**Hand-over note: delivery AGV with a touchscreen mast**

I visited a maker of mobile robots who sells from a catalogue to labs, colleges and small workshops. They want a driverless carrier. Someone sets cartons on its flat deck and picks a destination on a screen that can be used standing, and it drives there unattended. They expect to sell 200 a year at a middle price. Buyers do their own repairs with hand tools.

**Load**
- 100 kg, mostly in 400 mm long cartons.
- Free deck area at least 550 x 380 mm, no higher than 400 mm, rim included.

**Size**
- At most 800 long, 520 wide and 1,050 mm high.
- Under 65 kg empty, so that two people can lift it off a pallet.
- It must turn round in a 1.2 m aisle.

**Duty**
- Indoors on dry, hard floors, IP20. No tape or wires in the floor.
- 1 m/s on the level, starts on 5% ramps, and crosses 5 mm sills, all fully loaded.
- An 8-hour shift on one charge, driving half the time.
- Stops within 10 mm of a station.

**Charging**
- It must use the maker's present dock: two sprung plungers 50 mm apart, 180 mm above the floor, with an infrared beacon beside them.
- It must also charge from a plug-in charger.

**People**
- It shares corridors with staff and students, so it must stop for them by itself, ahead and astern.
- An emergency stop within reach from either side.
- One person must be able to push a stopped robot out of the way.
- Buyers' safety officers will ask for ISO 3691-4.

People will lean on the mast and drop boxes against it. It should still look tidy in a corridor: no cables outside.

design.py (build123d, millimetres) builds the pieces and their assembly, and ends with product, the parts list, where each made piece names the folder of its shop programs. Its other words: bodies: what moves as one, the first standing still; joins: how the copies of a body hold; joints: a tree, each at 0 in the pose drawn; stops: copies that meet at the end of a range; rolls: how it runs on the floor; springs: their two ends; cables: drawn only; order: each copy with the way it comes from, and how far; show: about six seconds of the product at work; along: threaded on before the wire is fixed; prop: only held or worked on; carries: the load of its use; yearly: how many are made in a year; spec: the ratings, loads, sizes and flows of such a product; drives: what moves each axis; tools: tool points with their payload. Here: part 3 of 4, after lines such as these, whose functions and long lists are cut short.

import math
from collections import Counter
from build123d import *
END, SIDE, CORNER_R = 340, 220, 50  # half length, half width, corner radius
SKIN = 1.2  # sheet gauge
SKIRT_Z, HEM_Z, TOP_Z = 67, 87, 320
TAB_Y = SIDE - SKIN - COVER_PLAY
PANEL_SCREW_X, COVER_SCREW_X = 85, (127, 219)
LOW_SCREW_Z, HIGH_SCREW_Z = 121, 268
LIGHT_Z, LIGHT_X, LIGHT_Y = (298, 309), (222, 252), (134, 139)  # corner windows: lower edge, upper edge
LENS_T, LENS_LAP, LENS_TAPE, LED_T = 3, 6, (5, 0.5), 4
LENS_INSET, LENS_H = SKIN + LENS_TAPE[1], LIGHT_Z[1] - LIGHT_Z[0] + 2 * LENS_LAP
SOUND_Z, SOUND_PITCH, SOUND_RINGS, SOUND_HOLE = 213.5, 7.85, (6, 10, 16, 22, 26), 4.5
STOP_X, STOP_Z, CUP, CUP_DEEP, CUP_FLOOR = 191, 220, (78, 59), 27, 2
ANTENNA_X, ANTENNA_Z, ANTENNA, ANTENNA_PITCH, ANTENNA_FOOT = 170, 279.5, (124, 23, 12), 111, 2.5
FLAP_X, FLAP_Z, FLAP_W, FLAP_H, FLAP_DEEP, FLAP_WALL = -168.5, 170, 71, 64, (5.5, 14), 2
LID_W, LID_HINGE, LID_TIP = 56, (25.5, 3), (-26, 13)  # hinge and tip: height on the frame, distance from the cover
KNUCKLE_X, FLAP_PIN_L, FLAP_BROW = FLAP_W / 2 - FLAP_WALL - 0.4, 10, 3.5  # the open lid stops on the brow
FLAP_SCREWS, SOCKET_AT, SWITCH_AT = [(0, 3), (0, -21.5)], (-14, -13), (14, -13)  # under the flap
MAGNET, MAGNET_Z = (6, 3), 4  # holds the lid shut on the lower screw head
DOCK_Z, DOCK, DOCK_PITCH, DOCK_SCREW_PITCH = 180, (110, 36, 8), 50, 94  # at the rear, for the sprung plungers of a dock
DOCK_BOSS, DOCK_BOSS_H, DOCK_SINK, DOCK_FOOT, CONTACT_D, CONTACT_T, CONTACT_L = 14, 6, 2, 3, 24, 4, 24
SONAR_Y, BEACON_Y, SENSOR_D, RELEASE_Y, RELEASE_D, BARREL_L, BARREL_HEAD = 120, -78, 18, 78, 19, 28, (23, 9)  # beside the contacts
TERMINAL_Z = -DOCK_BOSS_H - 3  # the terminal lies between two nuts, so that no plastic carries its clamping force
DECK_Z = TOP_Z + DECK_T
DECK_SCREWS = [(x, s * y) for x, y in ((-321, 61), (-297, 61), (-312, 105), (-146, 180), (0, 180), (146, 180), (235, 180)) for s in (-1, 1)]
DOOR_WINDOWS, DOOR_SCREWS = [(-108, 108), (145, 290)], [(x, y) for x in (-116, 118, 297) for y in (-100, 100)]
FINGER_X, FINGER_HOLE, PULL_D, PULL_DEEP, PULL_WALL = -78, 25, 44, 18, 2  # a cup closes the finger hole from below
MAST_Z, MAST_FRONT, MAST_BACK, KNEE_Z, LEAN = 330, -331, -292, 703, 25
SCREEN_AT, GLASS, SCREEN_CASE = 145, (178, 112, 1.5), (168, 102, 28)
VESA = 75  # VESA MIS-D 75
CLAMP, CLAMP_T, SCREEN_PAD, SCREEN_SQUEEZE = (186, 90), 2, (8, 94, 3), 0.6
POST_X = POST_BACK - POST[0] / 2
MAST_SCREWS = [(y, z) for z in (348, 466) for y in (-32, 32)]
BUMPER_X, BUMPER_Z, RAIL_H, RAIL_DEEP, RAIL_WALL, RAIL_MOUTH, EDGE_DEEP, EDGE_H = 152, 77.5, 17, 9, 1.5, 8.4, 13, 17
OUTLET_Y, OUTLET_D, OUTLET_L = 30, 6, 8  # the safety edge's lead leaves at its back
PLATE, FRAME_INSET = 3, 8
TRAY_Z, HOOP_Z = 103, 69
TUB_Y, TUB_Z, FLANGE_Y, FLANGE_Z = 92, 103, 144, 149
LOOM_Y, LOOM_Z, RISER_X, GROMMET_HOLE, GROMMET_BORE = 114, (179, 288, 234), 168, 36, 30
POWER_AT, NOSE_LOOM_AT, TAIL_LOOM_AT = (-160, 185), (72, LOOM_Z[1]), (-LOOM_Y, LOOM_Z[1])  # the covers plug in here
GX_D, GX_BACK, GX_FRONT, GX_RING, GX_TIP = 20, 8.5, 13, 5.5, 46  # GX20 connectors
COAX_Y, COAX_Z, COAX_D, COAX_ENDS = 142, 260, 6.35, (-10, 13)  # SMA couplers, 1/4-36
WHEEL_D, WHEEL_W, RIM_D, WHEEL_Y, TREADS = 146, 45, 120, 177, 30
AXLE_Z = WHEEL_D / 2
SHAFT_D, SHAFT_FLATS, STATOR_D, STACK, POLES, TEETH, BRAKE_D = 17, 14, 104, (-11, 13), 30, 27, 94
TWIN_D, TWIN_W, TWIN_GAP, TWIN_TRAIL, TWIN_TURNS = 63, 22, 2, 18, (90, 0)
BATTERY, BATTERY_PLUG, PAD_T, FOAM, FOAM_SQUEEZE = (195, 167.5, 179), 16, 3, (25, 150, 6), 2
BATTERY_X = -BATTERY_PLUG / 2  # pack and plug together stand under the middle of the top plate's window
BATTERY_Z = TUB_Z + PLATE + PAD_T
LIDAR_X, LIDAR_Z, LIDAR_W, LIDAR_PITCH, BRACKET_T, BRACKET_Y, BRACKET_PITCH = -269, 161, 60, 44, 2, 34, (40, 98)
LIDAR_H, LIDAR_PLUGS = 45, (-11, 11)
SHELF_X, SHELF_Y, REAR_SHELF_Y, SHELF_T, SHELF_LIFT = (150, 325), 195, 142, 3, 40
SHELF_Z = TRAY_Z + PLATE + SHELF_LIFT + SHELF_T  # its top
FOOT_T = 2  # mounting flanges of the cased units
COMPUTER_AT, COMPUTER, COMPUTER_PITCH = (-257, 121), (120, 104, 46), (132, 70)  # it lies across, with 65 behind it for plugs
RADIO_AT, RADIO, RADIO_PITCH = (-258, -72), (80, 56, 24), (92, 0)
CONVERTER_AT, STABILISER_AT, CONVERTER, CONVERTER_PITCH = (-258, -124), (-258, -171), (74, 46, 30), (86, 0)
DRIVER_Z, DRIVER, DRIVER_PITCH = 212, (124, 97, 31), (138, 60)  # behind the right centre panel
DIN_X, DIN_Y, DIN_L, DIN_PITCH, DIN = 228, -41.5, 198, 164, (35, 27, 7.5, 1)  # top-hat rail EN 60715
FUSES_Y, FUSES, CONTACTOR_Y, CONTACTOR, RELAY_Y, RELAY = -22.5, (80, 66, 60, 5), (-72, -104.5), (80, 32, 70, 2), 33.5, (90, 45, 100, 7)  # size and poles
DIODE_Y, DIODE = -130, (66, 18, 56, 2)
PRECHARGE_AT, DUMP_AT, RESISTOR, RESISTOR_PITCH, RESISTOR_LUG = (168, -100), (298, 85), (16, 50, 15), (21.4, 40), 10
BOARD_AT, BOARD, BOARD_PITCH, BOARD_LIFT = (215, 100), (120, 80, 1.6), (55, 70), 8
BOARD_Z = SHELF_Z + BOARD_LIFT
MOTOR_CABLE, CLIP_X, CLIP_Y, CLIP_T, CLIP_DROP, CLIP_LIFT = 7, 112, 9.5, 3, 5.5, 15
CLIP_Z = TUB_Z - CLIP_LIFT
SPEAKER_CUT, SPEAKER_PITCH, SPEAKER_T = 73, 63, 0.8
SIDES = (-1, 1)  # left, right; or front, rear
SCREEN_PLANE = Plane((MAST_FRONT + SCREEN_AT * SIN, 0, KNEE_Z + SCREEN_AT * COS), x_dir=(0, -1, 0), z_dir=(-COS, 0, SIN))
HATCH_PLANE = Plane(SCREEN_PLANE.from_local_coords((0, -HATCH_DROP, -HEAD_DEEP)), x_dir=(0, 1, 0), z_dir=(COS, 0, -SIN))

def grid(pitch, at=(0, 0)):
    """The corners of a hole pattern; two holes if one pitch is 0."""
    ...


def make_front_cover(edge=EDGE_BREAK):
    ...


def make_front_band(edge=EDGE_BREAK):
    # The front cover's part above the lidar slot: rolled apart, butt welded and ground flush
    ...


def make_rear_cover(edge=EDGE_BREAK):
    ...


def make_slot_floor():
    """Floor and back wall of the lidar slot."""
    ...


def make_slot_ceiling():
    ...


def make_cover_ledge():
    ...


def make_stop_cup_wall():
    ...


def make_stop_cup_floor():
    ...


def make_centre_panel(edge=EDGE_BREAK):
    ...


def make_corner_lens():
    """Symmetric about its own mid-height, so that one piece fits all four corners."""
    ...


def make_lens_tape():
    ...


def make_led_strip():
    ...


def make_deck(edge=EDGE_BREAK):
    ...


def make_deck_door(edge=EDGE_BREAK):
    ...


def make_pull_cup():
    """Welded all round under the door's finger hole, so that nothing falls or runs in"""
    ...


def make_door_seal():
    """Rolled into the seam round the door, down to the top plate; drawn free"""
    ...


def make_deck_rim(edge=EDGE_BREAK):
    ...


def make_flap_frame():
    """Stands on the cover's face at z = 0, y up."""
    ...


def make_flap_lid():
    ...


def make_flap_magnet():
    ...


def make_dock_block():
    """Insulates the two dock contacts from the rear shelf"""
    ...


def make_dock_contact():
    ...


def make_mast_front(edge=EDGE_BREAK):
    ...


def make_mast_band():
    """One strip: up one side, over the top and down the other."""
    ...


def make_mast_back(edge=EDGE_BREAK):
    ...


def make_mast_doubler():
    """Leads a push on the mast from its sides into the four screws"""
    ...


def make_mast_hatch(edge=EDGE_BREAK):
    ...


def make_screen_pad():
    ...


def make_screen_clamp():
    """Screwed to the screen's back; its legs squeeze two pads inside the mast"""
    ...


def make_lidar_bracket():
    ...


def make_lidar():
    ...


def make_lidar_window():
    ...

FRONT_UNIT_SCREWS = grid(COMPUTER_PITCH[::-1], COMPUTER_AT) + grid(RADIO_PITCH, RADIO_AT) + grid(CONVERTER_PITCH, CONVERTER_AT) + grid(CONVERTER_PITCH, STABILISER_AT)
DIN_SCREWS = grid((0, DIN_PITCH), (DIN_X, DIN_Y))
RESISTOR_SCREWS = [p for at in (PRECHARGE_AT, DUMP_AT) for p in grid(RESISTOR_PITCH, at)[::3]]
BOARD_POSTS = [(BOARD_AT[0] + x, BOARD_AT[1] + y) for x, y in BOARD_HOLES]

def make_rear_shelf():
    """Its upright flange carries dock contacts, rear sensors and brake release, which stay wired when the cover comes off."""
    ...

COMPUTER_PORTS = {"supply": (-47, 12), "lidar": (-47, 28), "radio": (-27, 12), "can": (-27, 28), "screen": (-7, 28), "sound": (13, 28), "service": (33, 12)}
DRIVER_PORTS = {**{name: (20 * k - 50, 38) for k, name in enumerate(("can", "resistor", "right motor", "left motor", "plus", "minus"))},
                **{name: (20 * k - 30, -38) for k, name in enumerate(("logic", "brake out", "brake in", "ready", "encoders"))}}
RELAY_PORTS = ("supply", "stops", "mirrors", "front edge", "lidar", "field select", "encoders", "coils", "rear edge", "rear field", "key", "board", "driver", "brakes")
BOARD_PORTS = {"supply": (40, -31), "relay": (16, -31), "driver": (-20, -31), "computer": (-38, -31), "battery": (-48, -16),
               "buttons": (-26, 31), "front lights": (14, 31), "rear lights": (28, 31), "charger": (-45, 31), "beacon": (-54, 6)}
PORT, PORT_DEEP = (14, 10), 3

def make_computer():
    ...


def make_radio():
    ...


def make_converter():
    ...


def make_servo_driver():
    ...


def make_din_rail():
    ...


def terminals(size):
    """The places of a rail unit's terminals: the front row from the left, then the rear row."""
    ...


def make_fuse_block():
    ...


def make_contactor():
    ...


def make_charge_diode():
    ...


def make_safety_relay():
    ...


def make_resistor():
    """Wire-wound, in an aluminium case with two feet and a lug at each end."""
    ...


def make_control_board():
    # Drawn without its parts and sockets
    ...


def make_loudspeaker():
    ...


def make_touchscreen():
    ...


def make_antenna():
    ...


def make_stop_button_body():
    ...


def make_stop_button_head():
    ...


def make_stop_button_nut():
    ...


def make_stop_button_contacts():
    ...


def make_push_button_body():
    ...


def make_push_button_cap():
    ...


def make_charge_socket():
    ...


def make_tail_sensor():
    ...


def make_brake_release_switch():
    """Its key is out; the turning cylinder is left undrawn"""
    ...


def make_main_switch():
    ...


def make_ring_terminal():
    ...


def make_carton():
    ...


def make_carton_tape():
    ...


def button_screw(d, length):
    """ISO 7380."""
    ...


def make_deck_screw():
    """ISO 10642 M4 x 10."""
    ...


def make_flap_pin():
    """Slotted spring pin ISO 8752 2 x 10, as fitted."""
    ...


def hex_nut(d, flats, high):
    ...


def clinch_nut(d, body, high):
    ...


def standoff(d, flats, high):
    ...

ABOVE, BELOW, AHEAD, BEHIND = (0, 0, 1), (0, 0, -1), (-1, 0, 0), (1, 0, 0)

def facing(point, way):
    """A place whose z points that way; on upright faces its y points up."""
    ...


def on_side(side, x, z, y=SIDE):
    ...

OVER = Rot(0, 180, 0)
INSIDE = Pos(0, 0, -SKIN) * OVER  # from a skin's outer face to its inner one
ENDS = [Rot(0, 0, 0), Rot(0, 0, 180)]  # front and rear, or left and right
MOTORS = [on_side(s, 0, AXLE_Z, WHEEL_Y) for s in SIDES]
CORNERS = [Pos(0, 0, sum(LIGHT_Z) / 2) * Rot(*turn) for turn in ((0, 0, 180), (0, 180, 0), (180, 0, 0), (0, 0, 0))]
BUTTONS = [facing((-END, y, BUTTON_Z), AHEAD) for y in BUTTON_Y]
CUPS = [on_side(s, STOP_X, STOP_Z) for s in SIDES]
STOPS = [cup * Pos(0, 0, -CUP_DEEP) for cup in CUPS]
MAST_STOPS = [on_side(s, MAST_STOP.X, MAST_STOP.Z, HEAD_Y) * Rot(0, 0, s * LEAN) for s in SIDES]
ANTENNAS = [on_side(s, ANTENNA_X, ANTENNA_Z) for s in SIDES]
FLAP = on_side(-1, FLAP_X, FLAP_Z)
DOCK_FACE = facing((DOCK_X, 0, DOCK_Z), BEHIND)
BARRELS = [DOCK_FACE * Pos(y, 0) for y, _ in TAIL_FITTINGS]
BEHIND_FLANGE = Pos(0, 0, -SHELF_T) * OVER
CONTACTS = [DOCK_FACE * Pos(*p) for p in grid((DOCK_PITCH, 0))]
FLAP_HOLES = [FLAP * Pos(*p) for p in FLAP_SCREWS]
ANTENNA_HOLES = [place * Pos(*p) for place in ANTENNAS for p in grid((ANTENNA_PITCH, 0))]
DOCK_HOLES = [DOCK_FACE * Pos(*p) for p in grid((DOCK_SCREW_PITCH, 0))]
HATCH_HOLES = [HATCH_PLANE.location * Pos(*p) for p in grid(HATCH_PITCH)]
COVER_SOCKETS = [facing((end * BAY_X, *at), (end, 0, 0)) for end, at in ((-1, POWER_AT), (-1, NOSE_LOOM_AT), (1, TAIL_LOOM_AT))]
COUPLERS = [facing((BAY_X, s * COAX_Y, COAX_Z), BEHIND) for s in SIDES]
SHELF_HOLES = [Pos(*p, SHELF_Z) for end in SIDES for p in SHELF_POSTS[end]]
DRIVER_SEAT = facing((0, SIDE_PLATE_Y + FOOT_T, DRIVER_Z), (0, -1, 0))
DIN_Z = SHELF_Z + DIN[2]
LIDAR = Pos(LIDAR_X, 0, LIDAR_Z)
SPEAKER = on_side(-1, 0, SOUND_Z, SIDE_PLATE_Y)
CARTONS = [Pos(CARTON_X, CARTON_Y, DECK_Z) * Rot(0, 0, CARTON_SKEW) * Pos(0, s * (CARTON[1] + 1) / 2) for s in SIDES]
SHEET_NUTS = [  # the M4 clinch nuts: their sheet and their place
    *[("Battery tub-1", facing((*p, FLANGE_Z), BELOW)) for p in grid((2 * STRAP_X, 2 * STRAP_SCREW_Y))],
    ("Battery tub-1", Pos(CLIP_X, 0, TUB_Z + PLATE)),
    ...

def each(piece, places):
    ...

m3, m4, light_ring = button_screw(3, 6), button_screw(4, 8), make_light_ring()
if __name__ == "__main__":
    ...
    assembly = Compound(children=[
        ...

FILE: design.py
        make_rear_shelf(),  # Rear shelf-1
        *each(m4, SHELF_HOLES),  # Shelf screw, thread lock
        Pos(*COMPUTER_AT, SHELF_Z) * Rot(0, 0, 90) * make_computer(),  # Computer-1
        Pos(*RADIO_AT, SHELF_Z) * make_radio(),  # Radio-1
        Pos(*CONVERTER_AT, SHELF_Z) * make_converter(),  # Converter-1
        Pos(*STABILISER_AT, SHELF_Z) * make_converter(),  # Control converter-1
        DRIVER_SEAT * make_servo_driver(),  # Servo driver-1
        *each(m4, [DRIVER_SEAT * Pos(*p) * OVER for p in grid(DRIVER_PITCH)]),  # Driver screw, thread lock
        Pos(DIN_X, DIN_Y, SHELF_Z) * make_din_rail(),  # DIN rail-1
        *each(m4, [Pos(*p, SHELF_Z + FOOT_T) for p in FRONT_UNIT_SCREWS] + [Pos(*p, SHELF_Z + DIN[3]) for p in DIN_SCREWS]),  # Unit screw, thread lock
        Pos(*PRECHARGE_AT, SHELF_Z) * make_resistor(),  # Precharge resistor-1
        Pos(*DUMP_AT, SHELF_Z) * make_resistor(),  # Braking resistor-1
        *each(m3, [Pos(*p, SHELF_Z + FOOT_T) for p in RESISTOR_SCREWS]),  # Resistor screw, thread lock
        Pos(DIN_X, FUSES_Y, DIN_Z) * make_fuse_block(),  # Fuse block-1
        *each(make_contactor(), [Pos(DIN_X, y, DIN_Z) for y in CONTACTOR_Y]),  # Contactor
        Pos(DIN_X, RELAY_Y, DIN_Z) * make_safety_relay(),  # Safety relay-1
        Pos(DIN_X, DIODE_Y, DIN_Z) * make_charge_diode(),  # Charge diode-1
        *each(standoff(3, 5.5, BOARD_LIFT), [Pos(*p, SHELF_Z) for p in BOARD_POSTS]),  # Board standoff
        Pos(*BOARD_AT, BOARD_Z) * make_control_board(),  # Control board-1
        *each(m3, [Pos(*p, BOARD_Z + BOARD[2]) for p in BOARD_POSTS]),  # Board screw
        Pos(LIDAR_X, 0, 0) * make_lidar_bracket(),  # Lidar bracket-1
        LIDAR * make_lidar(),  # Lidar-1
        LIDAR * make_lidar_window(),  # Lidar window-1
        *each(m3, [LIDAR * facing((*p, -BRACKET_T), BELOW) for p in grid((LIDAR_PITCH, LIDAR_PITCH))]),  # Lidar screw, thread lock
        *each(m4, [facing((*p, TRAY_Z - BRACKET_T), BELOW) for p in grid(BRACKET_PITCH, (LIDAR_X, 0))]),  # Bracket screw, thread lock
        SPEAKER * make_loudspeaker(),  # Loudspeaker-1
        *each(m3, [SPEAKER * Pos(*p, SPEAKER_T) for p in grid((SPEAKER_PITCH, SPEAKER_PITCH))]),  # Speaker screw, thread lock

        make_front_cover(),  # Front cover-1
        make_front_band(),  # Front band-1
        make_slot_floor(),  # Slot floor-1
        make_slot_ceiling(),  # Slot ceiling-1
        make_rear_cover(),  # Rear cover-1
        *each(make_cover_ledge(), ENDS),  # Cover ledge
        *each(make_stop_cup_wall(), CUPS),  # Stop cup wall
        *each(make_stop_cup_floor(), CUPS),  # Stop cup floor
        *each(m4, [on_side(s, end * x, LOW_SCREW_Z) for s in SIDES for end in SIDES for x in COVER_SCREW_X]),  # Cover screw, thread lock
        *each(make_centre_panel(), ENDS),  # Centre panel
        *each(m4, [on_side(s, end * PANEL_SCREW_X, z, TAB_Y + SKIN) for s in SIDES for end in SIDES for z in (LOW_SCREW_Z, HIGH_SCREW_Z)]),  # Panel screw, thread lock
        *each(make_lens_tape(), [corner * Pos(0, 0, s * (LENS_H - LENS_TAPE[0]) / 2) for corner in CORNERS for s in SIDES]),  # Lens tape
        *each(make_corner_lens(), CORNERS),  # Corner lens
        *each(make_led_strip(), CORNERS),  # LED strip
        *each(make_push_button_body(), BUTTONS),  # Push button body
        *each(make_push_button_cap(), BUTTONS),  # Push button cap
        BUTTONS[0] * light_ring,  # Green light ring-1
        BUTTONS[1] * light_ring,  # Blue light ring-1
        BUTTONS[2] * light_ring,  # Red light ring-1
        *each(hex_nut(22, 25, 3), [button * INSIDE for button in BUTTONS]),  # Push button nut
        *each(make_stop_button_body(), STOPS + MAST_STOPS),  # Stop button body
        *each(make_stop_button_head(), STOPS + MAST_STOPS),  # Stop button head
        *each(make_stop_button_nut(), STOPS + [stop * Pos(0, 0, CUP_FLOOR - SKIN) for stop in MAST_STOPS]),  # Stop button nut
        *each(make_stop_button_contacts(), STOPS + MAST_STOPS),  # Stop button contacts
        *each(clinch_nut(3, 6.3, 1.5), [hole * INSIDE for hole in FLAP_HOLES + ANTENNA_HOLES + HATCH_HOLES] + [hole * BEHIND_FLANGE for hole in DOCK_HOLES]),  # Clinch nut
        *each(make_antenna(), ANTENNAS),  # Antenna
        *each(m3, [hole * Pos(0, 0, ANTENNA_FOOT) for hole in ANTENNA_HOLES]),  # Antenna screw

        FLAP * make_flap_frame(),  # Flap frame-1
        FLAP * make_flap_lid(),  # Flap lid-1
        FLAP * Pos(*FLAP_SCREWS[1], MAGNET_Z) * make_flap_magnet(),  # Flap magnet-1
        *each(make_flap_pin(), [FLAP * facing((s * (FLAP_W / 2 - FLAP_PIN_L), *LID_HINGE), (s, 0, 0)) for s in SIDES]),  # Flap pin
        *each(m3, [hole * Pos(0, 0, FLAP_WALL) for hole in FLAP_HOLES]),  # Flap screw
        FLAP * Pos(*SOCKET_AT) * make_charge_socket(),  # Charge socket-1
        FLAP * Pos(*SOCKET_AT) * INSIDE * hex_nut(16, 19, 3),  # Charge socket nut-1
        FLAP * Pos(*SWITCH_AT) * make_main_switch(),  # Main switch-1
        DOCK_FACE * make_dock_block(),  # Dock block-1
        *each(button_screw(3, 8), [hole * Pos(0, 0, DOCK_FOOT) for hole in DOCK_HOLES]),  # Dock screw
        *each(make_dock_contact(), [place * Pos(0, 0, DOCK[2] - DOCK_SINK) for place in CONTACTS]),  # Dock contact
        *each(hex_nut(6, 10, 3), [place * Pos(0, 0, TERMINAL_Z) for place in CONTACTS]),  # Contact back nut
        *each(make_ring_terminal(), [place * Pos(0, 0, TERMINAL_Z) * Rot(0, 180, 0) for place in CONTACTS]),  # Ring terminal
        *each(hex_nut(6, 10, 5.2), [place * facing((0, 0, TERMINAL_Z - 1), BELOW) for place in CONTACTS]),  # Contact nut
        *each(make_tail_sensor(), BARRELS[:2]),  # Ultrasonic sensor
        BARRELS[2] * make_tail_sensor(),  # Dock receiver-1
        *each(hex_nut(SENSOR_D, 24, 4), [place * BEHIND_FLANGE for place in BARRELS[:3]]),  # Sensor nut
        BARRELS[3] * make_brake_release_switch(),  # Brake release switch-1
        BARRELS[3] * BEHIND_FLANGE * hex_nut(RELEASE_D, 22, 3),  # Key switch nut-1

        make_deck(),  # Deck-1
        make_deck_rim(),  # Deck rim-1
        *each(make_deck_screw(), [Pos(*p, DECK_Z) for p in DECK_SCREWS]),  # Deck screw, thread lock
        make_deck_door(),  # Deck door-1
        Pos(FINGER_X, 0, TOP_Z) * make_pull_cup(),  # Pull cup-1
        make_door_seal(),  # Door seal-1
        *each(make_deck_screw(), [Pos(*p, DECK_Z) for p in DOOR_SCREWS]),  # Door screw, thread lock
        make_mast_front(),  # Mast front-1
        make_mast_band(),  # Mast band-1
        make_mast_back(),  # Mast back-1
        make_mast_doubler(),  # Mast doubler-1
        *each(button_screw(6, 20), [facing((MAST_BACK, *p), BEHIND) for p in MAST_SCREWS]),  # Mast screw, thread lock
        SCREEN_PLANE.location * make_touchscreen(),  # Touchscreen-1
        *each(make_screen_pad(), [SCREEN_PLANE.location * Pos(*p, -SKIN) for p in grid((CLAMP[0] - CLAMP_T, 0))]),  # Screen pad
        SCREEN_PLANE.location * make_screen_clamp(),  # Screen clamp-1
        *each(m4, [SCREEN_PLANE.location * facing((*p, -SCREEN_CASE[2] - CLAMP_T), BELOW) for p in grid((VESA, VESA))]),  # Screen screw
        HATCH_PLANE.location * make_mast_hatch(),  # Mast hatch-1
        *each(m3, [hole * Pos(0, 0, SKIN) for hole in HATCH_HOLES]),  # Hatch screw, thread lock
        *each(make_carton(), CARTONS),  # Carton
        *each(make_carton_tape(), CARTONS),  # Carton tape
    ])


# ---------------------------------------------------------------- wiring

def lead(d, colour, corners, first="frame"):
    """A cable along straight runs, with its corners rounded; its first run moves with the body that it leaves."""
    line = [Vector(*c) for c in corners]
    runs = [b - a for a, b in zip(line, line[1:])]
    ways = [run.normalized() for run in runs]
    room = [run.length * (0.9 if k in (0, len(runs) - 1) else 0.49) for k, run in enumerate(runs)]
    stops = [(line[0], ways[0])]
    for k in range(1, len(runs)):
        back = min(4 * d * math.tan(math.radians(ways[k - 1].get_angle(ways[k])) / 2), room[k - 1], room[k])
        stops += [(line[k] - ways[k - 1] * back, ways[k - 1]), (line[k] + ways[k] * back, ways[k])]
    stops.append((line[-1], ways[-1]))
    return {"d": d, "finish": f"{colour} rubber", "through": [[first if k < 2 else "frame", list(p), list(w)] for k, (p, w) in enumerate(stops)]}


def onto(terminal, z):
    """Comes down on a terminal from height z."""
    return [(*terminal[:2], z), terminal]


def arch(a, b, z):
    return onto(a, z)[::-1] + onto(b, z)


def loom(side, level, dy, dz, x0, x1):
    """A straight run through the bulkheads' lower (0), upper (1) or middle (2) grommets."""
    return [(x, side * LOOM_Y + dy, LOOM_Z[level] + dz) for x in (x0, x1)]


def out_of(port, x):
    """Leaves a socket lengthwise as far as x."""
    return [port, (x, *port[1:])]


def point(place, *local):
    return tuple((place * Pos(*local)).position)


FUSE, FIRST, SECOND, RELAY_PLUGS, CHARGE = ([(DIN_X + u, y + v, DIN_Z + size[2] - 18 - PORT_DEEP) for u, v in terminals(size)]
                                            for y, size in ((FUSES_Y, FUSES), *[(y, CONTACTOR) for y in CONTACTOR_Y], (RELAY_Y, RELAY), (DIODE_Y, DIODE)))
PLUS_BUS, MINUS_BUS = FUSE[2], [FUSE[k] for k in (1, 3, 6, 8)]  # the plus bus joins the front ends of all three fuses
CHARGE_FUSE, MOTOR_FUSE, LOGIC_FUSE = FUSE[5::2]
SAFETY = dict(zip(RELAY_PORTS, RELAY_PLUGS))  # each takes a plug of several poles
SERVO = {name: point(DRIVER_SEAT, *p, DRIVER[2] - PORT_DEEP) for name, p in DRIVER_PORTS.items()}
PLUG = {name: (BOARD_AT[0] + u, BOARD_AT[1] + v, BOARD_Z + BOARD[2]) for name, (u, v) in BOARD_PORTS.items()}
PC = {name: (COMPUTER_AT[0] + COMPUTER[1] / 2 - PORT_DEEP, COMPUTER_AT[1] + u, SHELF_Z + v) for name, (u, v) in COMPUTER_PORTS.items()}
DC12, DC24 = ([(x + CONVERTER[0] / 2 - PORT_DEEP, y + u, SHELF_Z + 13) for u in (-12, -4, 4, 12)] for x, y in (CONVERTER_AT, STABILISER_AT))  # plus in, minus in, two outlets
WIFI = [(RADIO_AT[0] + RADIO[0] / 2 - PORT_DEEP, RADIO_AT[1] + u, SHELF_Z + 13) for u in (18, 4, -8, -19)]
PACK = [(BATTERY_X + (BATTERY[0] + BATTERY_PLUG) / 2, y, BATTERY_Z + z) for y, z in ((-60, 78), (-60, 64), (55, 71))]
SCANNER = [(LIDAR_X, y, LIDAR_Z - 8) for y in LIDAR_PLUGS]
PRECHARGE, DUMP = ([[(x, y + s * (RESISTOR[1] / 2 + RESISTOR_LUG + more), SHELF_Z + RESISTOR[2] / 2) for more in (0, 9)] for s in SIDES] for x, y in (PRECHARGE_AT, DUMP_AT))
POWER, NOSE, TAIL = ([point(place, *p, -GX_BACK) for p in grid((8, 8))] for place in COVER_SOCKETS)  # the sockets' solder cups
POWER_PLUG, NOSE_PLUG, TAIL_PLUG = (point(place, 0, 0, GX_TIP) for place in COVER_SOCKETS)
RELEASE = [point(BARRELS[3], u, 0, -BARREL_L) for u in (-5, 0, 5)]
LED_Y, LED_Z = SIDE - LENS_INSET - LENS_T - LED_T / 2, sum(LIGHT_Z) / 2


def edge_lead(end):
    """From the sleeve of a safety edge under the tray and up its grommet."""
    return [(end * x, -end * OUTLET_Y, BUMPER_Z) for x in (END - FRAME_INSET - OUTLET_L, 220)] + [(end * (RISER_X + 9), 1, z) for z in (BUMPER_Z, 165)]


def brake_lead(side):
    """From a brake's coil toward the rocker's pivot, up ahead of the wheel, and back over the tub's flange through the rear bulkhead."""
    y, z = side * (WHEEL_Y - 36), FLANGE_Z + 11
    return [(-BRAKE_D / 2, y, AXLE_Z), (-84, side * 148, AXLE_Z), (-84, side * 150, z), (-60, side * 136, z), (90, side * 136, z), *loom(side, 0, 4 * side, -10, 115, 152)]


def to_driver(port, dy, dz, x):
    """From x through the middle grommet to a socket in the servo driver's upper row, or through a lower grommet to its lower row."""
    level = 2 if SERVO[port][2] > DRIVER_Z else 0
    return [*loom(1, level, dy, dz, x, SERVO[port][0]), (SERVO[port][0], 160, SERVO[port][2]), SERVO[port]]


# Battery rail, 20 to 29.2 V, 30 A, from the plus bus through three fuses:
#   30 A through two contactors in series to the servo driver and both motors (4 mm2). The second closes 0.3 s after the first, once the
#   precharge resistor across it has filled the driver's capacitors. The driver's chopper burns braking energy in the braking resistor.
#   10 A from charge socket and dock contacts, through diodes that keep both dead; both return on the minus bus. A live charger bars driving.
#   5 A through the main switch to the two converters.
# 24 V, 3 A, regulated, 2.2 A drawn: safety relay, contactor coils, both brakes (12 W each), lidar, ultrasonic sensors, control board, and the
#   driver's logic and encoders, which so keep counting while the contactors are open. 5 V and 3.3 V are made on the board.
# 12 V, 6 A: computer (which feeds screen and loudspeaker) and radio.
# Brakes: 24 V runs through the safety relay's output, then the driver's brake contact, then the key switch to both coils. The driver closes its
#   contact only once both motors hold torque, and opens it on any trip, on undervoltage (a blown 30 A fuse) and when CAN falls silent.
# Emergency stop: stop buttons (two channels), safety edges, the key, the driver's ready contact and the control board's run pulses (50 Hz; held high or
#   low they stop it) go to the safety relay, which drops both contactors and the brakes. It arms only if the contactors' mirror contacts have closed
#   and the board raises its reset input to 24 V; it feeds the brakes only once the driver is ready, and drops out again if that takes over 1 s.
# Protective stop: with something in the active field the relay opens the driver's quick-stop input. The motors brake and hold, the contactors stay in,
#   and it drives on by itself 2 s after the field has cleared. If the speed doesn't fall, the relay makes an emergency stop.
# Fields: the relay reads speed and direction from both encoders, which the driver passes on, and selects the lidar's field by four lines.
#   Ahead they reach 1.4 m past the bumper up to 1 m/s, 0.5 m up to 0.5 m/s and 0.2 m up to 0.2 m/s; turning on the spot, 0.5 m round the axle's middle.
#   Backing, which the relay holds to 0.1 m/s, has only the ultrasonic sensors' field of 0.25 m. Standing, or creeping up to a dock or station
#   under 0.02 m/s, has no field, and the edges guard it; so it can always back or turn away from what stopped it.
# The key switch puts the brakes straight on 24 V, for pushing by hand, and opens the safety circuit; the robot parks with 10% of charge left for that.
# Each motor cable holds three phases, Hall sensors and encoder. Push buttons, lights and dock receiver hang on the control board.
# Each lead ends in a plug or ferrule, and the covers' looms have 300 mm of slack; only the covers' plugs are drawn
CABLES = [
    lead(5, "red", [PACK[0], *loom(-1, 0, 6, 8, PACK[0][0], 165), (172, -70, 226), *onto(PLUS_BUS, 226)]),  # battery plus
    lead(5, "black", [PACK[1], *loom(-1, 0, 8, -6, PACK[1][0], 174), (166, -66, 217), *onto(MINUS_BUS[0], 217)]),  # battery minus
    lead(5, "red", arch(MOTOR_FUSE, FIRST[2], 232)),  # motor supply
    lead(5, "red", arch(FIRST[0], SECOND[0], 232)),
    lead(5, "red", [*onto(SECOND[2], 252)[::-1], (177, -30, 252), *to_driver("plus", 8, -2, 177)]),
    lead(5, "black", [*onto(MINUS_BUS[2], 238)[::-1], (173, -10, 238), *to_driver("minus", 4, -8, 173)]),
    lead(2.5, "red", [*PRECHARGE[1], (*PRECHARGE[1][1][:2], 195), (178, -90, 228), *onto(SECOND[0], 228)]),  # precharge
    lead(2.5, "red", [*PRECHARGE[0], (PRECHARGE_AT[0], -135, 238), *onto(SECOND[2], 238)]),
    *[lead(2.5, "orange", [*lug, (lug[1][0], lug[1][1], 215), *to_driver("resistor", -9, 1 + 3 * k, 235)]) for k, lug in enumerate(DUMP)],
    *[lead(MOTOR_CABLE, "black", [point(motor, 0, 0, -4), (0, s * CLIP_Y, AXLE_Z), *[(x, s * CLIP_Y, CLIP_Z - CLIP_DROP) for x in (CLIP_X - 25, RISER_X - 1)],
                                  (RISER_X - 1, s * CLIP_Y, LOOM_Z[2] + 1 - 5 * s), *to_driver(f"{name} motor", -3 * s, 1 - 5 * s, RISER_X - 1)], f"{name} arm")
      for motor, s, name in zip(MOTORS, SIDES, ("left", "right"))],

    lead(4, "orange", [point(FLAP, *SOCKET_AT, -20), point(FLAP, *SOCKET_AT, -35), (-215, -186, POWER_AT[1]), *out_of(POWER_PLUG, -215)[::-1]]),  # charge socket, plus and minus
    lead(3.5, "red", [*out_of(POWER[1], -105), *loom(-1, 0, -7, 7, -60, 160), (178, -130, 215), *onto(CHARGE[0], 215)]),  # its plus
    lead(3.5, "black", [*out_of(POWER[0], -105), *loom(-1, 0, -1, 3, -60, 156), (156, -60, 210), (178, -22, 212), *onto(MINUS_BUS[1], 212)]),  # its minus
    *[lead(3.5, colour, arch(point(place, 0, 23, TERMINAL_Z - 3), terminal, 222)) for place, colour, terminal in zip(CONTACTS, ("red", "black"), (CHARGE[3], MINUS_BUS[3]))],  # dock
    lead(3.5, "red", arch(CHARGE[2], CHARGE_FUSE, 244)),
    lead(3, "grey", [*onto(CHARGE[1], 270)[::-1], (156, -60, 270), (156, 80, 270), *onto(PLUG["charger"], 215)]),  # charger present, with the diodes' 0 V

    lead(4, "grey", [point(FLAP, *SWITCH_AT, -13), point(FLAP, *SWITCH_AT, -40), (-222, -188, POWER_AT[1] + 8), *out_of(POWER_PLUG, -222)[::-1]]),  # main switch, out and back
    lead(2.5, "red", [*out_of(POWER[3], -100), *loom(-1, 0, -1, 10, -55, 152), (152, -60, 222), (180, -18, 220), *onto(LOGIC_FUSE, 228)]),
    *[lead(2.5, "red", [*out_of(POWER[2], -112), *loom(-1, 0, -9, -3 * k, -112, -160), *out_of(dc[0], -198)[::-1]]) for k, dc in enumerate((DC12, DC24))],
    *[lead(2.5, "black", [*out_of(dc[1], -202), *loom(-1, 0, 2 + 3 * k, 0, -160, 160), (160, -60, 205), (180, -22, 207), *onto(MINUS_BUS[1], 209)]) for k, dc in enumerate((DC12, DC24))],
    lead(4, "grey", [*out_of(DC24[2], -206), *loom(-1, 0, -3, -5, -160, 180), (180, -100, 262), *onto(SAFETY["supply"], 262)]),  # 24 V, two cores each
    lead(4, "grey", [*out_of(DC24[3], -190), (-160, -75, 192), (-160, 70, 192), *loom(1, 0, -3, 10, -160, 190), *onto(PLUG["supply"], 189)]),
    lead(3, "grey", [*out_of(DC24[3], -186), (-155, -75, 188), (-155, 70, 188), *to_driver("logic", 3, -6, -158)]),  # the driver's standing logic supply
    lead(4, "red", out_of(DC12[3], -152) + out_of(PC["supply"], -152)[::-1]),  # 12 V, two cores each
    lead(3, "red", out_of(DC12[2], -204) + out_of(WIFI[1], -204)[::-1]),

    lead(5, "blue", [*arch(SCANNER[1], (6 - RISER_X, 6, PC["lidar"][2]), 88), *out_of(PC["lidar"], 16 - RISER_X)[::-1]]),  # Ethernet
    lead(5, "blue", [*out_of(WIFI[0], -160), (-149, 0, 169), *out_of(PC["radio"], -149)[::-1]]),
    lead(3, "black", [*out_of(WIFI[3], -190), *loom(-1, 0, 7, 7, -160, -100), *out_of(point(COUPLERS[0], 0, 0, COAX_ENDS[0]), 90)[::-1]]),  # antennas
    lead(3, "black", [*out_of(WIFI[2], -186), (-186, 30, 196), *loom(1, 0, 8, 6, -170, -100), (60, 100, COAX_Z + 5), *out_of(point(COUPLERS[1], 0, 0, COAX_ENDS[0]), 95)[::-1]]),
    *[lead(3, "black", [point(antenna, 0, 0, -4), point(antenna, 0, 0, -22), (178, s * 178, COAX_Z), *out_of(point(coupler, 0, 0, COAX_ENDS[1]), 178)[::-1]])
      for s, antenna, coupler in zip(SIDES, ANTENNAS, COUPLERS)],
    lead(4, "green", [*out_of(PC["can"], -176), *loom(1, 0, -8, -3, -152, 156), *onto(PLUG["computer"], 186)]),  # CAN bus
    lead(4, "green", [*onto(PLUG["driver"], 243)[::-1], *to_driver("can", -4, 9, 185)]),
    lead(4, "green", [PACK[2], *loom(1, 0, 2, 1, PACK[2][0], 167), *onto(PLUG["battery"], LOOM_Z[0] + 1)]),
    lead(6, "black", [*out_of(PC["screen"], -108), *loom(1, 1, 0, -3, -108, -235), (-262, 19, 275), (POST_X - 4, 19, 275), (POST_X - 4, 19, 500), (POST_X - 4, 0, KNEE_Z - 10),
                      point(SCREEN_PLANE.location, 0, -90, -18), point(SCREEN_PLANE.location, 0, PORT_DEEP - SCREEN_CASE[1] / 2, -18)]),  # screen: video, touch and 12 V
    lead(3, "grey", [*out_of(PC["sound"], -176), *loom(1, 0, 8, -4, -152, -118), (-118, 90, SOUND_Z), (-118, -160, SOUND_Z), (-50, -182, SOUND_Z), point(SPEAKER, -25, 0, -28)]),

    *[lead(3, "yellow", [point(stop, 5, 19, -40), point(stop, 5, 46, -40), (250, s * 153, 266), *([(315, s * 153, 266), (315, -LOOM_Y, 280)] if s > 0 else []), *out_of(TAIL_PLUG, 250)[::-1]])
      for stop, s in zip(STOPS, SIDES)],  # stop buttons, four cores each
    lead(5, "yellow", [*out_of(TAIL[2], 108), (108, -55, 278), (165, -30, 278), *onto(SAFETY["stops"], 278)]),
    lead(3, "yellow", [point(MAST_STOPS[1], 5, -19, -40), point(MAST_STOPS[1], 5, -40, -40), (POST_X - 4, 26, 500), (POST_X - 4, 26, 275), (-272, 26, 275),
                       *loom(1, 1, 6, -9, -247, 160), (172, 50, 279), *onto(SAFETY["stops"], 279)]),  # the mast's stop buttons, four cores
    lead(3, "yellow", [point(MAST_STOPS[1], -5, -19, -40), point(MAST_STOPS[1], -5, -40, -40), point(MAST_STOPS[0], 5, -40, -40), point(MAST_STOPS[0], 5, -19, -40)]),  # from one to the other
    lead(5, "yellow", [*arch(SCANNER[0], (-RISER_X - 2, -8, 186), 88), *loom(1, 0, -8, 4, -RISER_X - 2, 184), (184, 90, 268), *onto(SAFETY["lidar"], 268)]),  # lidar: 24 V and field outputs
    lead(4, "yellow", [*arch(SCANNER[0], (7 - RISER_X, -5, 180), 94), *loom(1, 0, -3, -1, 7 - RISER_X, 191), (191, 92, 280), *onto(SAFETY["field select"], 280)]),  # field select, in the same plug
    lead(5, "yellow", [*onto(SAFETY["encoders"], 262)[::-1], (207, 96, 262), *to_driver("encoders", 4, 8, 207)]),  # both wheels' encoder signals
    lead(4, "yellow", [*onto(SAFETY["driver"], 276)[::-1], (247, 100, 276), *to_driver("ready", 11, 4, 247)]),  # ready contact and quick stop
    lead(3, "brown", [*onto(SAFETY["brakes"], 270)[::-1], (254, 104, 270), *to_driver("brake in", 10, -4, 254)]),  # brake supply to the driver's contact
    lead(3, "brown", [*out_of(RELEASE[1], 278), *to_driver("brake out", 3, -5, 262)]),  # and on to the key switch
    lead(3, "yellow", [*edge_lead(-1), (-177, 40, 190), *loom(1, 0, 7, 1, -165, 200), (200, 90, 274), *onto(SAFETY["front edge"], 274)]),
    lead(3, "yellow", [*edge_lead(1), (180, 4, 272), *onto(SAFETY["rear edge"], 272)]),
    *[lead(3, "yellow", arch(SAFETY["coils"], contactor[3], 256 + 5 * k)) for k, contactor in enumerate((FIRST, SECOND))],  # contactor coils
    *[lead(3, "yellow", arch(SAFETY["mirrors"], contactor[1], 266 + 4 * k)) for k, contactor in enumerate((FIRST, SECOND))],  # mirror contacts
    lead(3, "yellow", arch(SAFETY["board"], PLUG["relay"], 266)),  # status, reset and run pulses
    lead(4, "yellow", [*out_of(RELEASE[1], 284), (284, RELEASE_Y, 260), *onto(SAFETY["key"], 260)]),  # 24 V and interlock to the key switch
    lead(3, "brown", [*brake_lead(-1), (172, -122, 234), (282, -100, 234), (282, 30, DOCK_Z), *out_of(RELEASE[0], 282)[::-1]], "left arm"),  # brakes, two cores each
    lead(3, "brown", [*brake_lead(1), (175, 120, DOCK_Z + 4), *out_of(RELEASE[2], 280)[::-1]], "right arm"),

    *[lead(3, "grey", [*out_of(point(button, 0, 0, -37), -255), *out_of(NOSE_PLUG, -215)[::-1]]) for button in BUTTONS],
    *[lead(3, "white", [(-LIGHT_X[0], s * LED_Y, LED_Z), (-205, s * LED_Y, LED_Z), (-205, s * 190, 267), (-205, s * 140, 267), *out_of(NOSE_PLUG, -205)[::-1]]) for s in SIDES],
    lead(4, "grey", [*out_of(NOSE[1], -114), *loom(1, 1, -4, 6, -114, 175), *onto(PLUG["buttons"], 270)]),
    lead(3, "white", [*out_of(NOSE[0], -114), *loom(1, 1, -4, -4, -114, 200), *onto(PLUG["front lights"], 270)]),
    *[lead(3, "white", [(END - SIDE + LED_Y, s * LIGHT_Y[0], LED_Z), (END - SIDE + LED_Y, s * 115, LED_Z), (END - SIDE + LED_Y, s * 100, 280), (300, -LOOM_Y, 284), *out_of(TAIL_PLUG, 250)[::-1]])
      for s in SIDES],
    lead(3, "white", [*out_of(TAIL[3], 114), *loom(1, 1, 3, 2, 114, 215), *onto(PLUG["rear lights"], 270)]),
    *[lead(3, "yellow", [*out_of(point(place, 0, 0, -BARREL_L), 287), (287, place.position.Y, 250), *onto(SAFETY["rear field"], 268 + 14 * k)])
      for k, place in enumerate(BARRELS[:2])],  # ultrasonic sensors: 24 V and two outputs each
    lead(3, "grey", [*out_of(point(BARRELS[2], 0, 0, -BARREL_L), 289), (289, BEACON_Y, 206), (289, 90, 206), *onto(PLUG["beacon"], 206)]),  # dock receiver
]


# ---------------------------------------------------------------- product

def copies(name, first, last=None):
    return [f"{name}-{k}" for k in range(first, (last or first) + 1)]


def set_of(k, *names):
    return [f"{name}-{k}" for name in names]


def made(material, finish, *names, **more):
    return {name: {"folder": name.lower().replace(" ", "_"), "material": material, "finish": finish, **more} for name in names}


def standard(size, *names, **more):
    return {name: {"bought": size, **more} for name in names}


def unit(sold_as, *parts):
    """The parts of something that is bought whole: name, material, finish, grams, and further words."""
    return {p[0]: {"bought": sold_as, "material": p[1], "finish": p[2], "grams": p[3], **(p[4] if len(p) > 4 else {})} for p in parts}


def threaded(male, d, pitch, z0, z1, points=((0, 0),)):
    return {"threads": [{"male": male, "d": d, "pitch": pitch, "from": [*p, z0], "to": [*p, z1]} for p in points]}


def put(names, way, travel=30):
    return {"put": [names] if isinstance(names, str) else names, "from": list(way), "travel": travel}


def group(name, first, *steps):
    return {"group": name, "steps": [{"put": [first]}, *steps]}


def press_nuts(sheet):
    ways = {}
    for k, (owner, place) in enumerate(SHEET_NUTS, 1):
        if owner == sheet:
            ways.setdefault(tuple(round(v) for v in Plane(place).z_dir), []).append(f"Sheet nut-{k}")
    return [put(names, way, 10) for way, names in ways.items()]


def with_nuts(sheet, way, travel, *more):
    """A sheet gets its nuts in the press before it goes into the welding jig."""
    return [group(sheet.lower(), sheet, *press_nuts(sheet), *more), put(f"@{sheet.lower()}", way, travel)]


def joint(name, kind, on, moves, place, way=1, **more):
    """A joint along the z axis of a place."""
    return {"name": name, "type": kind, "on": on, "moves": moves, "at": list(place.position), "axis": [round(way * v, 6) for v in Plane(place).z_dir], **more}


HANDS = [(1, "left", -1), (2, "right", 1)]
LEFT, RIGHT = (0, -1, 0), (0, 1, 0)
WHITE, BLACK, SOFT = "#f2f2f2 paint", "#303032 paint", {"flexible": True}
RINGS = ["Green light ring-1", "Blue light ring-1", "Red light ring-1"]
RAIL_UNITS = ["Fuse block-1", "Contactor-1", "Contactor-2", "Safety relay-1", "Charge diode-1"]


def stator_side(k):
    return set_of(k, "Motor shaft", "Motor stator", "Motor winding", "Encoder board", "Brake body") + copies("Bearing inner ring", 2 * k - 1, 2 * k)


def rotor_side(k):
    return set_of(k, "Motor shell", "Motor rotor", "Motor cover", "Motor seal", "Encoder ring", "Brake disc", "Drive tyre") + copies("Bearing outer ring", 2 * k - 1, 2 * k)


def twin_wheel(k):
    return set_of(k, "Front castor hub", "Front castor tyre")


def swivels(heading):
    """All castors trail this way: 0 when it drives ahead, 180 when it backs."""
    names = [f"{end} {hand} swivel" for end in ("front", "rear") for _, hand, _ in HANDS]
    return {name: heading - drawn for name, drawn in zip(names, (*TWIN_TURNS, 0, 0))}


def travel(mm, seconds, also=None):
    return {"move": {"roll": mm, **(also or {})}, "seconds": seconds}


def corner_light(k, way):
    return [put(copies("Lens tape", 2 * k - 1, 2 * k), way), put(f"Corner lens-{k}", way), put(f"LED strip-{k}", way)]


def castor(end, k):
    wheels = twin_wheel(2 * k - 1) + twin_wheel(2 * k) if end == "Front" else set_of(k, "Rear castor hub", "Rear castor tyre")
    return set_of(k, f"{end} castor plate", f"{end} castor fork", f"{end} castor axle") + pair(k, f"{end} castor spring") + wheels


def coil(copy, upper, lower, place, length):
    return {"copy": copy, "from": [lower, list(place.position)], "to": [upper, list(point(place, 0, 0, length))]}


def pair(k, *names):
    return [copy for name in names for copy in copies(name, 2 * k - 1, 2 * k)]


def drive_module(k, hand, side):
    """Built on the bench; one pin holds it in the frame, and goes in while the spring is still slack."""
    return [
        group(f"{hand} drive", f"Rocker arm-{k}", put(f"Pivot bush-{2 * k - 1}", LEFT), put(f"Pivot bush-{2 * k}", RIGHT),
              put(stator_side(k) + rotor_side(k), BELOW), put(f"Axle cap-{k}", BELOW), put(pair(k, "Axle screw, thread lock"), BELOW)),
        put(f"@{hand} drive", BELOW, 110), put(f"Pivot pin-{k}", (0, -side, 0), 60), put(f"Circlip-{k}", (0, side, 0))]


def mast_stop(k, side):
    """Nut and contacts slant in through the open hatch; a hand holds the nut behind its hole until the body is in."""
    way = (HATCH_PLANE.z_dir + HATCH_PLANE.y_dir * 2 + Vector(0, -4 * side, 0)).normalized()
    return [put(f"Stop button nut-{k}", way, 220), put(set_of(k, "Stop button body", "Stop button head"), (0, side, 0), 50), put(f"Stop button contacts-{k}", way, 220)]


def bumper(k, way):
    return [group(f"bumper {k}", f"Bumper rail-{k}", put(pair(k, "Rail pin"), way), put(f"Safety edge-{k}", way, 210)), put(f"@bumper {k}", way, 210)]


product = {
    "name": "Delivery AGV with touchscreen mast",
    "yearly": 200,
    "pieces": {
        **made("mild steel S235", BLACK, "Battery tub", "Battery stop", "Front bulkhead", "Rear bulkhead", "Pivot cheek", "Side plate", "Driver plate",
               "Front castor tray", "Rear tray", "Tray rib", "Bumper hoop", "Deck beam", "Cross tube", "Top plate", "Mast post", "Post packer"),
        **made("mild steel S235", WHITE, "Mast doubler"),
        **made("steel DC01", WHITE, "Front cover", "Front band", "Rear cover", "Slot floor", "Slot ceiling", "Cover ledge", "Stop cup wall", "Stop cup floor", "Centre panel",
               "Mast front", "Mast band", "Mast back", "Mast hatch"),
        **made("steel DC01", BLACK, "Slot filler"),
        **made("steel DC01", "zinc steel", "Screen clamp"),
        **made("mild steel S235", "zinc steel", "Axle cap", "Battery strap"),
        **made("aluminium 5052-H32", BLACK, "Deck", "Deck rim", "Deck door"),
        **made("aluminium 6061-T6", BLACK, "Pull cup"),
        **made("aluminium 5052-H32", "aluminium", "Front shelf", "Rear shelf", "Lidar bracket"),
        **made("aluminium 6061-T6", "aluminium", "Rocker arm", "Buffer post", "Spring seat"),
        **made("spring steel", "blackened steel", "Drive spring"),
        **made("aluminium 6063-T6", "aluminium", "Bumper rail"),
        **made("alloy steel 42CrMo4", "blackened steel", "Pivot pin"),
        **made("brass C360", "nickel", "Dock contact", **threaded(True, 6, 1, -CONTACT_L, -4)),
        **made("acetal (POM)", "black plastic", "Dock block"),
        **made("acrylic", "#1c64c8 plastic", "Corner lens"),
        **made("PA12", "white plastic", "Flap frame", "Flap lid"),
        **made("rubber EPDM", "black rubber", "Battery pad", "Screen pad", "Droop pad"),
        **made("FR4", "green", "Control board"),

        **unit("hub servo motor 5.5 inch with treaded tyre, 24 V 150 W, 7 N m, 14 N m peak, with Hall sensors, 4096 count encoder and 8 N m spring brake",
               ("Motor shaft", "steel", "steel", 130), ("Motor stator", "electrical steel", "steel", 780), ("Motor winding", "copper", "copper", 400),
               ("Encoder board", "FR4", "green plastic", 10), ("Brake body", "steel", "blackened steel", 520),
               ("Bearing inner ring", "steel", "steel", 20), ("Bearing outer ring", "steel", "steel", 20), ("Motor rotor", "steel", "nickel", 270),
               ("Motor shell", "aluminium", "#262626 paint", 260), ("Motor cover", "aluminium", "#262626 paint", 120), ("Motor seal", "rubber NBR", "black rubber", 3),
               ("Encoder ring", "ferrite", "black", 8), ("Brake disc", "steel", "steel", 90), ("Drive tyre", "rubber", "black rubber", 200)),
        **unit("spring-loaded twin-wheel swivel castor, top plate 80 x 80, 63 x 22 polyurethane, 100 kg, 8 mm of travel from 85 to 200 N",
               ("Front castor plate", "steel", "zinc steel", 170), ("Front castor fork", "steel", "zinc steel", 200), ("Front castor axle", "steel", "zinc steel", 42),
               ("Front castor spring", "spring steel", "blackened steel", 6), ("Front castor hub", "PA6", "dark grey plastic", 40), ("Front castor tyre", "polyurethane", "#d98c0a plastic", 30)),
        **unit("spring-loaded swivel castor, top plate 80 x 80, 75 x 25 blue polyurethane, 80 kg, 8 mm of travel from 85 to 200 N",
               ("Rear castor plate", "steel", "zinc steel", 170), ("Rear castor fork", "steel", "zinc steel", 175), ("Rear castor axle", "steel", "zinc steel", 34),
               ("Rear castor spring", "spring steel", "blackened steel", 6), ("Rear castor hub", "PA6", "black plastic", 60), ("Rear castor tyre", "polyurethane", "#1c4466 plastic", 40)),
        **unit("LiFePO4 battery pack 25.6 V 40 Ah, 30 A, with BMS protection, thermistor and CAN", ("Battery", "ABS", "#27466e plastic", 9500)),
        **unit("2D lidar scanner 270 deg, 905 nm, 25 m, Ethernet, protective fields switched by four inputs, two monitored outputs, 24 V 4 W",
               ("Lidar", "aluminium", "black paint", 210, threaded(False, 3, 0.5, 0, 6, grid((LIDAR_PITCH, LIDAR_PITCH)))), ("Lidar window", "PC", "black plastic", 40)),
        **unit("7 inch panel touch monitor, VESA 75, 12 V 5 W",
               ("Touchscreen", "ABS", "#3c3c3e plastic", 480, threaded(False, 4, 0.7, -SCREEN_CASE[2], 8 - SCREEN_CASE[2], grid((VESA, VESA))))),
        **unit("fanless box computer with CAN and audio amplifier, 12 V 20 W", ("Computer", "aluminium", "dark grey paint", 750)),
        **unit("Wi-Fi client with two antenna sockets, 12 V 3 W", ("Radio", "aluminium", "grey paint", 140)),
        **unit("DC-DC converter, 18-36 V in, 12 V 6 A out", ("Converter", "aluminium", "aluminium", 160)),
        **unit("buck-boost DC-DC converter, 18-36 V in, 24 V 3 A out", ("Control converter", "aluminium", "aluminium", 160)),
        **unit("dual hub servo driver 20-36 V, 2 x 15 A, CAN, with brake chopper, separate logic supply, ready and brake contacts, quick-stop input and encoder outputs",
               ("Servo driver", "aluminium", "black paint", 450)),
        **unit("top-hat rail EN 60715 35 x 7.5, 198 long", ("DIN rail", "steel", "zinc steel", 70)),
        **unit("DIN rail fuse block, 30 A, 10 A and 5 A, with plus and minus bus", ("Fuse block", "PA6", "grey plastic", 190)),
        **unit("DIN rail DC contactor 40 A with mirror contact, coil 24 V 2 W with suppressor", ("Contactor", "PA6", "white plastic", 220)),
        **unit("DIN rail safety relay 24 V 3 W, configurable, for two-channel stops, safety edges and scanner, with feedback loop and speed monitoring of two encoders",
               ("Safety relay", "PA6", "yellow plastic", 250)),
        **unit("aluminium-cased resistor 22 ohm, 50 W", ("Precharge resistor", "aluminium", "gold", 30)),
        **unit("aluminium-cased resistor 5 ohm, 50 W", ("Braking resistor", "aluminium", "gold", 30)),
        **unit("ultrasonic safety sensor M18, wide flat lobe of 120 x 40 deg, range 0.8 m, two monitored outputs, 24 V 0.5 W",
               ("Ultrasonic sensor", "PBT", "black plastic", 20, threaded(True, SENSOR_D, 1, 0, -BARREL_L))),
        **unit("infrared receiver M18 for a dock's beacon, NPN output, 24 V 0.3 W", ("Dock receiver", "PC", "#401418 plastic", 15, threaded(True, SENSOR_D, 1, 0, -BARREL_L))),
        **unit("panel nut M18 x 1", ("Sensor nut", "PBT", "black plastic", 1.5, threaded(False, SENSOR_D, 1, 0, 4))),

        **unit("key switch 19 mm, two changeover contacts, 30 V 2 A", ("Brake release switch", "zinc", "chrome", 40, threaded(True, RELEASE_D, 1, 0, -BARREL_L)),
               ("Key switch nut", "brass", "nickel", 3, threaded(False, RELEASE_D, 1, 0, 3))),
        **unit("GX20 panel socket, keyed, 4 pins, 10 A", ("Power socket", "zinc", "nickel", 19, threaded(True, GX_D, 1, 0, GX_FRONT))),
        **unit("GX20 plug with cord grip, keyed, 4 contacts, 10 A", ("Power plug", "zinc", "nickel", 41, threaded(False, GX_D, 1, GX_RING, GX_FRONT))),
        **unit("GX20 panel socket, keyed, 12 pins, 5 A", ("Loom socket", "zinc", "nickel", 19, threaded(True, GX_D, 1, 0, GX_FRONT))),
        **unit("GX20 plug with cord grip, keyed, 12 contacts, 5 A", ("Loom plug", "zinc", "nickel", 41, threaded(False, GX_D, 1, GX_RING, GX_FRONT))),
        **unit("panel nut M20 x 1", ("Socket nut", "brass", "nickel", 2.4, threaded(False, GX_D, 1, 0, 2))),
        **unit("SMA bulkhead coupler", ("Antenna coupler", "brass", "gold", 5, threaded(True, COAX_D, 0.706, 0, COAX_ENDS[1])),
               ("Coupler nut", "brass", "gold", 0.4, threaded(False, COAX_D, 0.706, 0, 2))),
        **unit("clip-on ideal diode module, two inputs, 30 V 15 A, with a contact that signals a live input", ("Charge diode", "PA6", "green plastic", 70)),
        **unit("3 inch loudspeaker with closed basket, 8 ohm, 10 W", ("Loudspeaker", "steel", "black paint", 178)),
        **unit("Wi-Fi antenna for metal faces, screw mount, 124 x 23 x 12", ("Antenna", "ABS", "white plastic", 35)),
        **unit("flexible LED strip potted in polyurethane, blue, 24 V 2 W", ("LED strip", "TPU", "white plastic", 9, SOFT)),
        **unit("double-sided acrylic foam tape 5 x 0.5", ("Lens tape", "foam", "grey rubber", 0.4, SOFT)),
        **unit("safety switching edge 17 x 13, EPDM, clip foot, 8.2 kohm", ("Safety edge", "rubber EPDM", "#333333 rubber", 170, SOFT)),
        **unit("emergency stop button 22 mm, 40 mm flat head, twist release, 2 NC", ("Stop button body", "PA6", "grey plastic", 14, threaded(True, 22, 1.5, -13, -0.5)),
               ("Stop button head", "PA6", "#d42226 plastic", 14), ("Stop button nut", "PA6", "grey plastic", 4, threaded(False, 22, 1.5, -CUP_FLOOR - 6, -CUP_FLOOR)),
               ("Stop button contacts", "PA6", "grey plastic", 28)),
        **unit("panel push button 22 mm, momentary, ring lit 24 V", ("Push button body", "stainless steel 304", "stainless steel", 28, threaded(True, 22, 1, 0, -16)),
               ("Push button cap", "stainless steel 304", "stainless steel", 5), ("Push button nut", "brass", "nickel", 5, threaded(False, 22, 1, 0, 3)),
               ("Green light ring", "PC", "#4fae5c plastic", 0.3), ("Blue light ring", "PC", "#1c6fd0 plastic", 0.3), ("Red light ring", "PC", "#d0303a plastic", 0.3)),
        **unit("charging socket, flush, M16, 2 pins, 10 A", ("Charge socket", "PA6", "black plastic", 10, threaded(True, 16, 1, 0, -12)),
               ("Charge socket nut", "brass", "nickel", 3, threaded(False, 16, 1, 0, 3))),
        **unit("snap-in DC rocker switch for a 19.2 x 13 cut-out, 30 V 10 A", ("Main switch", "PA6", "black plastic", 4)),
        **unit("ring terminal M6, 2.5 mm2", ("Ring terminal", "copper", "tin", 2)),
        **unit("rubber grommet for a 36 mm hole, 36 x 30, 3 mm panel", ("Grommet", "rubber", "black rubber", 4, SOFT)),
        **unit("self-clinching pilot pin 5 x 12, flush head", ("Rail pin", "stainless steel 304", "stainless steel", 1.8)),
        **unit("rubber stop buffer 20 x 15, stud M6 x 12", ("Buffer stud", "steel", "zinc steel", 8, threaded(True, 6, 1, 0, 12)), ("Rubber buffer", "rubber", "black rubber", 5)),
        **unit("flanged composite bush 12 x 14 x 12, flange 20", ("Pivot bush", "mild steel strip with sintered bronze and PTFE lining", "tin-plated steel", 5)),
        **unit("shaft circlip DIN 471 12 x 1, groove 11.5 x 1.1", ("Circlip", "spring steel", "blackened steel", 0.5, SOFT)),
        **unit("slotted spring pin ISO 8752 2 x 10, heavy duty, 2.82 kN", ("Flap pin", "spring steel", "oiled spring steel", 0.15, SOFT)),
        **unit("large washer ISO7093 M8, 24 x 2", ("Droop washer", "mild steel", "zinc steel", 6.2)),
        **unit("closed-cell EPDM sponge cord 3 mm with skin, 1455 long, glued to a ring", ("Door seal", "foam", "black rubber", 5, SOFT)),
        **unit("blind rivet nut M6, reduced head, sheet 0.5-3, steel", ("Rivet nut", "steel", "zinc steel", 3.4, threaded(False, 6, 1, -7.4, -13.9))),
        **unit("self-adhesive EPDM sponge strip 25 x 6", ("Strap foam", "foam", "black rubber", 3, SOFT)),
        **unit("twin cable clip for two 7 mm cables, screw mount", ("Cable clip", "PA6", "black plastic", 2)),
        **{name: {"bought": f"brass spacer bolt M{d} x {high}, stud {2 * d}, hexagon {flats}", "material": "brass", "finish": "brass", "grams": grams,
                  "threads": threaded(True, d, pitch, 0, -2 * d)["threads"] + threaded(False, d, pitch, high, high - 2 * d)["threads"]}
           for name, d, pitch, flats, high, grams in (("Shelf standoff", 4, 0.7, 7, SHELF_LIFT, 14.4), ("Clip standoff", 4, 0.7, 7, CLIP_LIFT, 5.4),
                                                      ("Board standoff", 3, 0.5, 5.5, BOARD_LIFT, 1.8))},
        **unit("corrugated carton 400 x 180 x 285, taped", ("Carton", "card", "#dcae7e paint", 300, {"prop": True}), ("Carton tape", "PP", "#7a5530 plastic", 2, {"prop": True})),

        **standard("ISO7380 M3x6", "Board screw", "Lidar screw, thread lock", "Speaker screw, thread lock", "Resistor screw, thread lock", "Flap screw"),
        **standard("ISO7380 M3x6", "Hatch screw, thread lock", finish="stainless steel"),
        **standard("ISO7380 M3x8", "Dock screw", finish="stainless steel"),
        **standard("ISO7380 M3x6", "Antenna screw", finish="blackened steel"),
        **standard("ISO7380 M4x8", "Rail screw, thread lock", "Clip screw, thread lock", "Shelf screw, thread lock", "Unit screw, thread lock", "Bracket screw, thread lock",
                   "Driver screw, thread lock", "Screen screw"),
        **standard("ISO7380 M4x8", "Panel screw, thread lock", finish="stainless steel"),
        **standard("ISO7380 M4x10", "Strap screw, thread lock"),
        **standard("ISO7380 M6x20", "Mast screw, thread lock", finish="stainless steel"),
        **standard("ISO7380 M4x8", "Cover screw, thread lock", finish="blackened steel"),
        **standard("ISO10642 M4x10", "Deck screw, thread lock", "Door screw, thread lock", finish="blackened steel"),
        **standard("ISO7380 M6x10", "Castor screw, thread lock"),
        **standard("ISO4762 M6x16", "Post screw, thread lock"),
        **standard("ISO4762 M6x20", "Axle screw, thread lock"),  # 6 N m, 5 kN each
        **standard("ISO4017 M8x110", "Droop rod"),
        **standard("ISO4035 M8", "Rod nut", "Preload nut"),
        **standard("ISO7040 M8", "Droop nut"),
        **standard("ISO4035 M6", "Contact back nut"),
        **standard("ISO4032 M6", "Contact nut"),
        **standard("CLINCH M3", "Clinch nut"),
        **standard("MAGNET 6x3", "Flap magnet"),
        **standard("CLINCH M4", "Sheet nut"),
        **standard("CLINCH M6", "Castor nut"),
    },
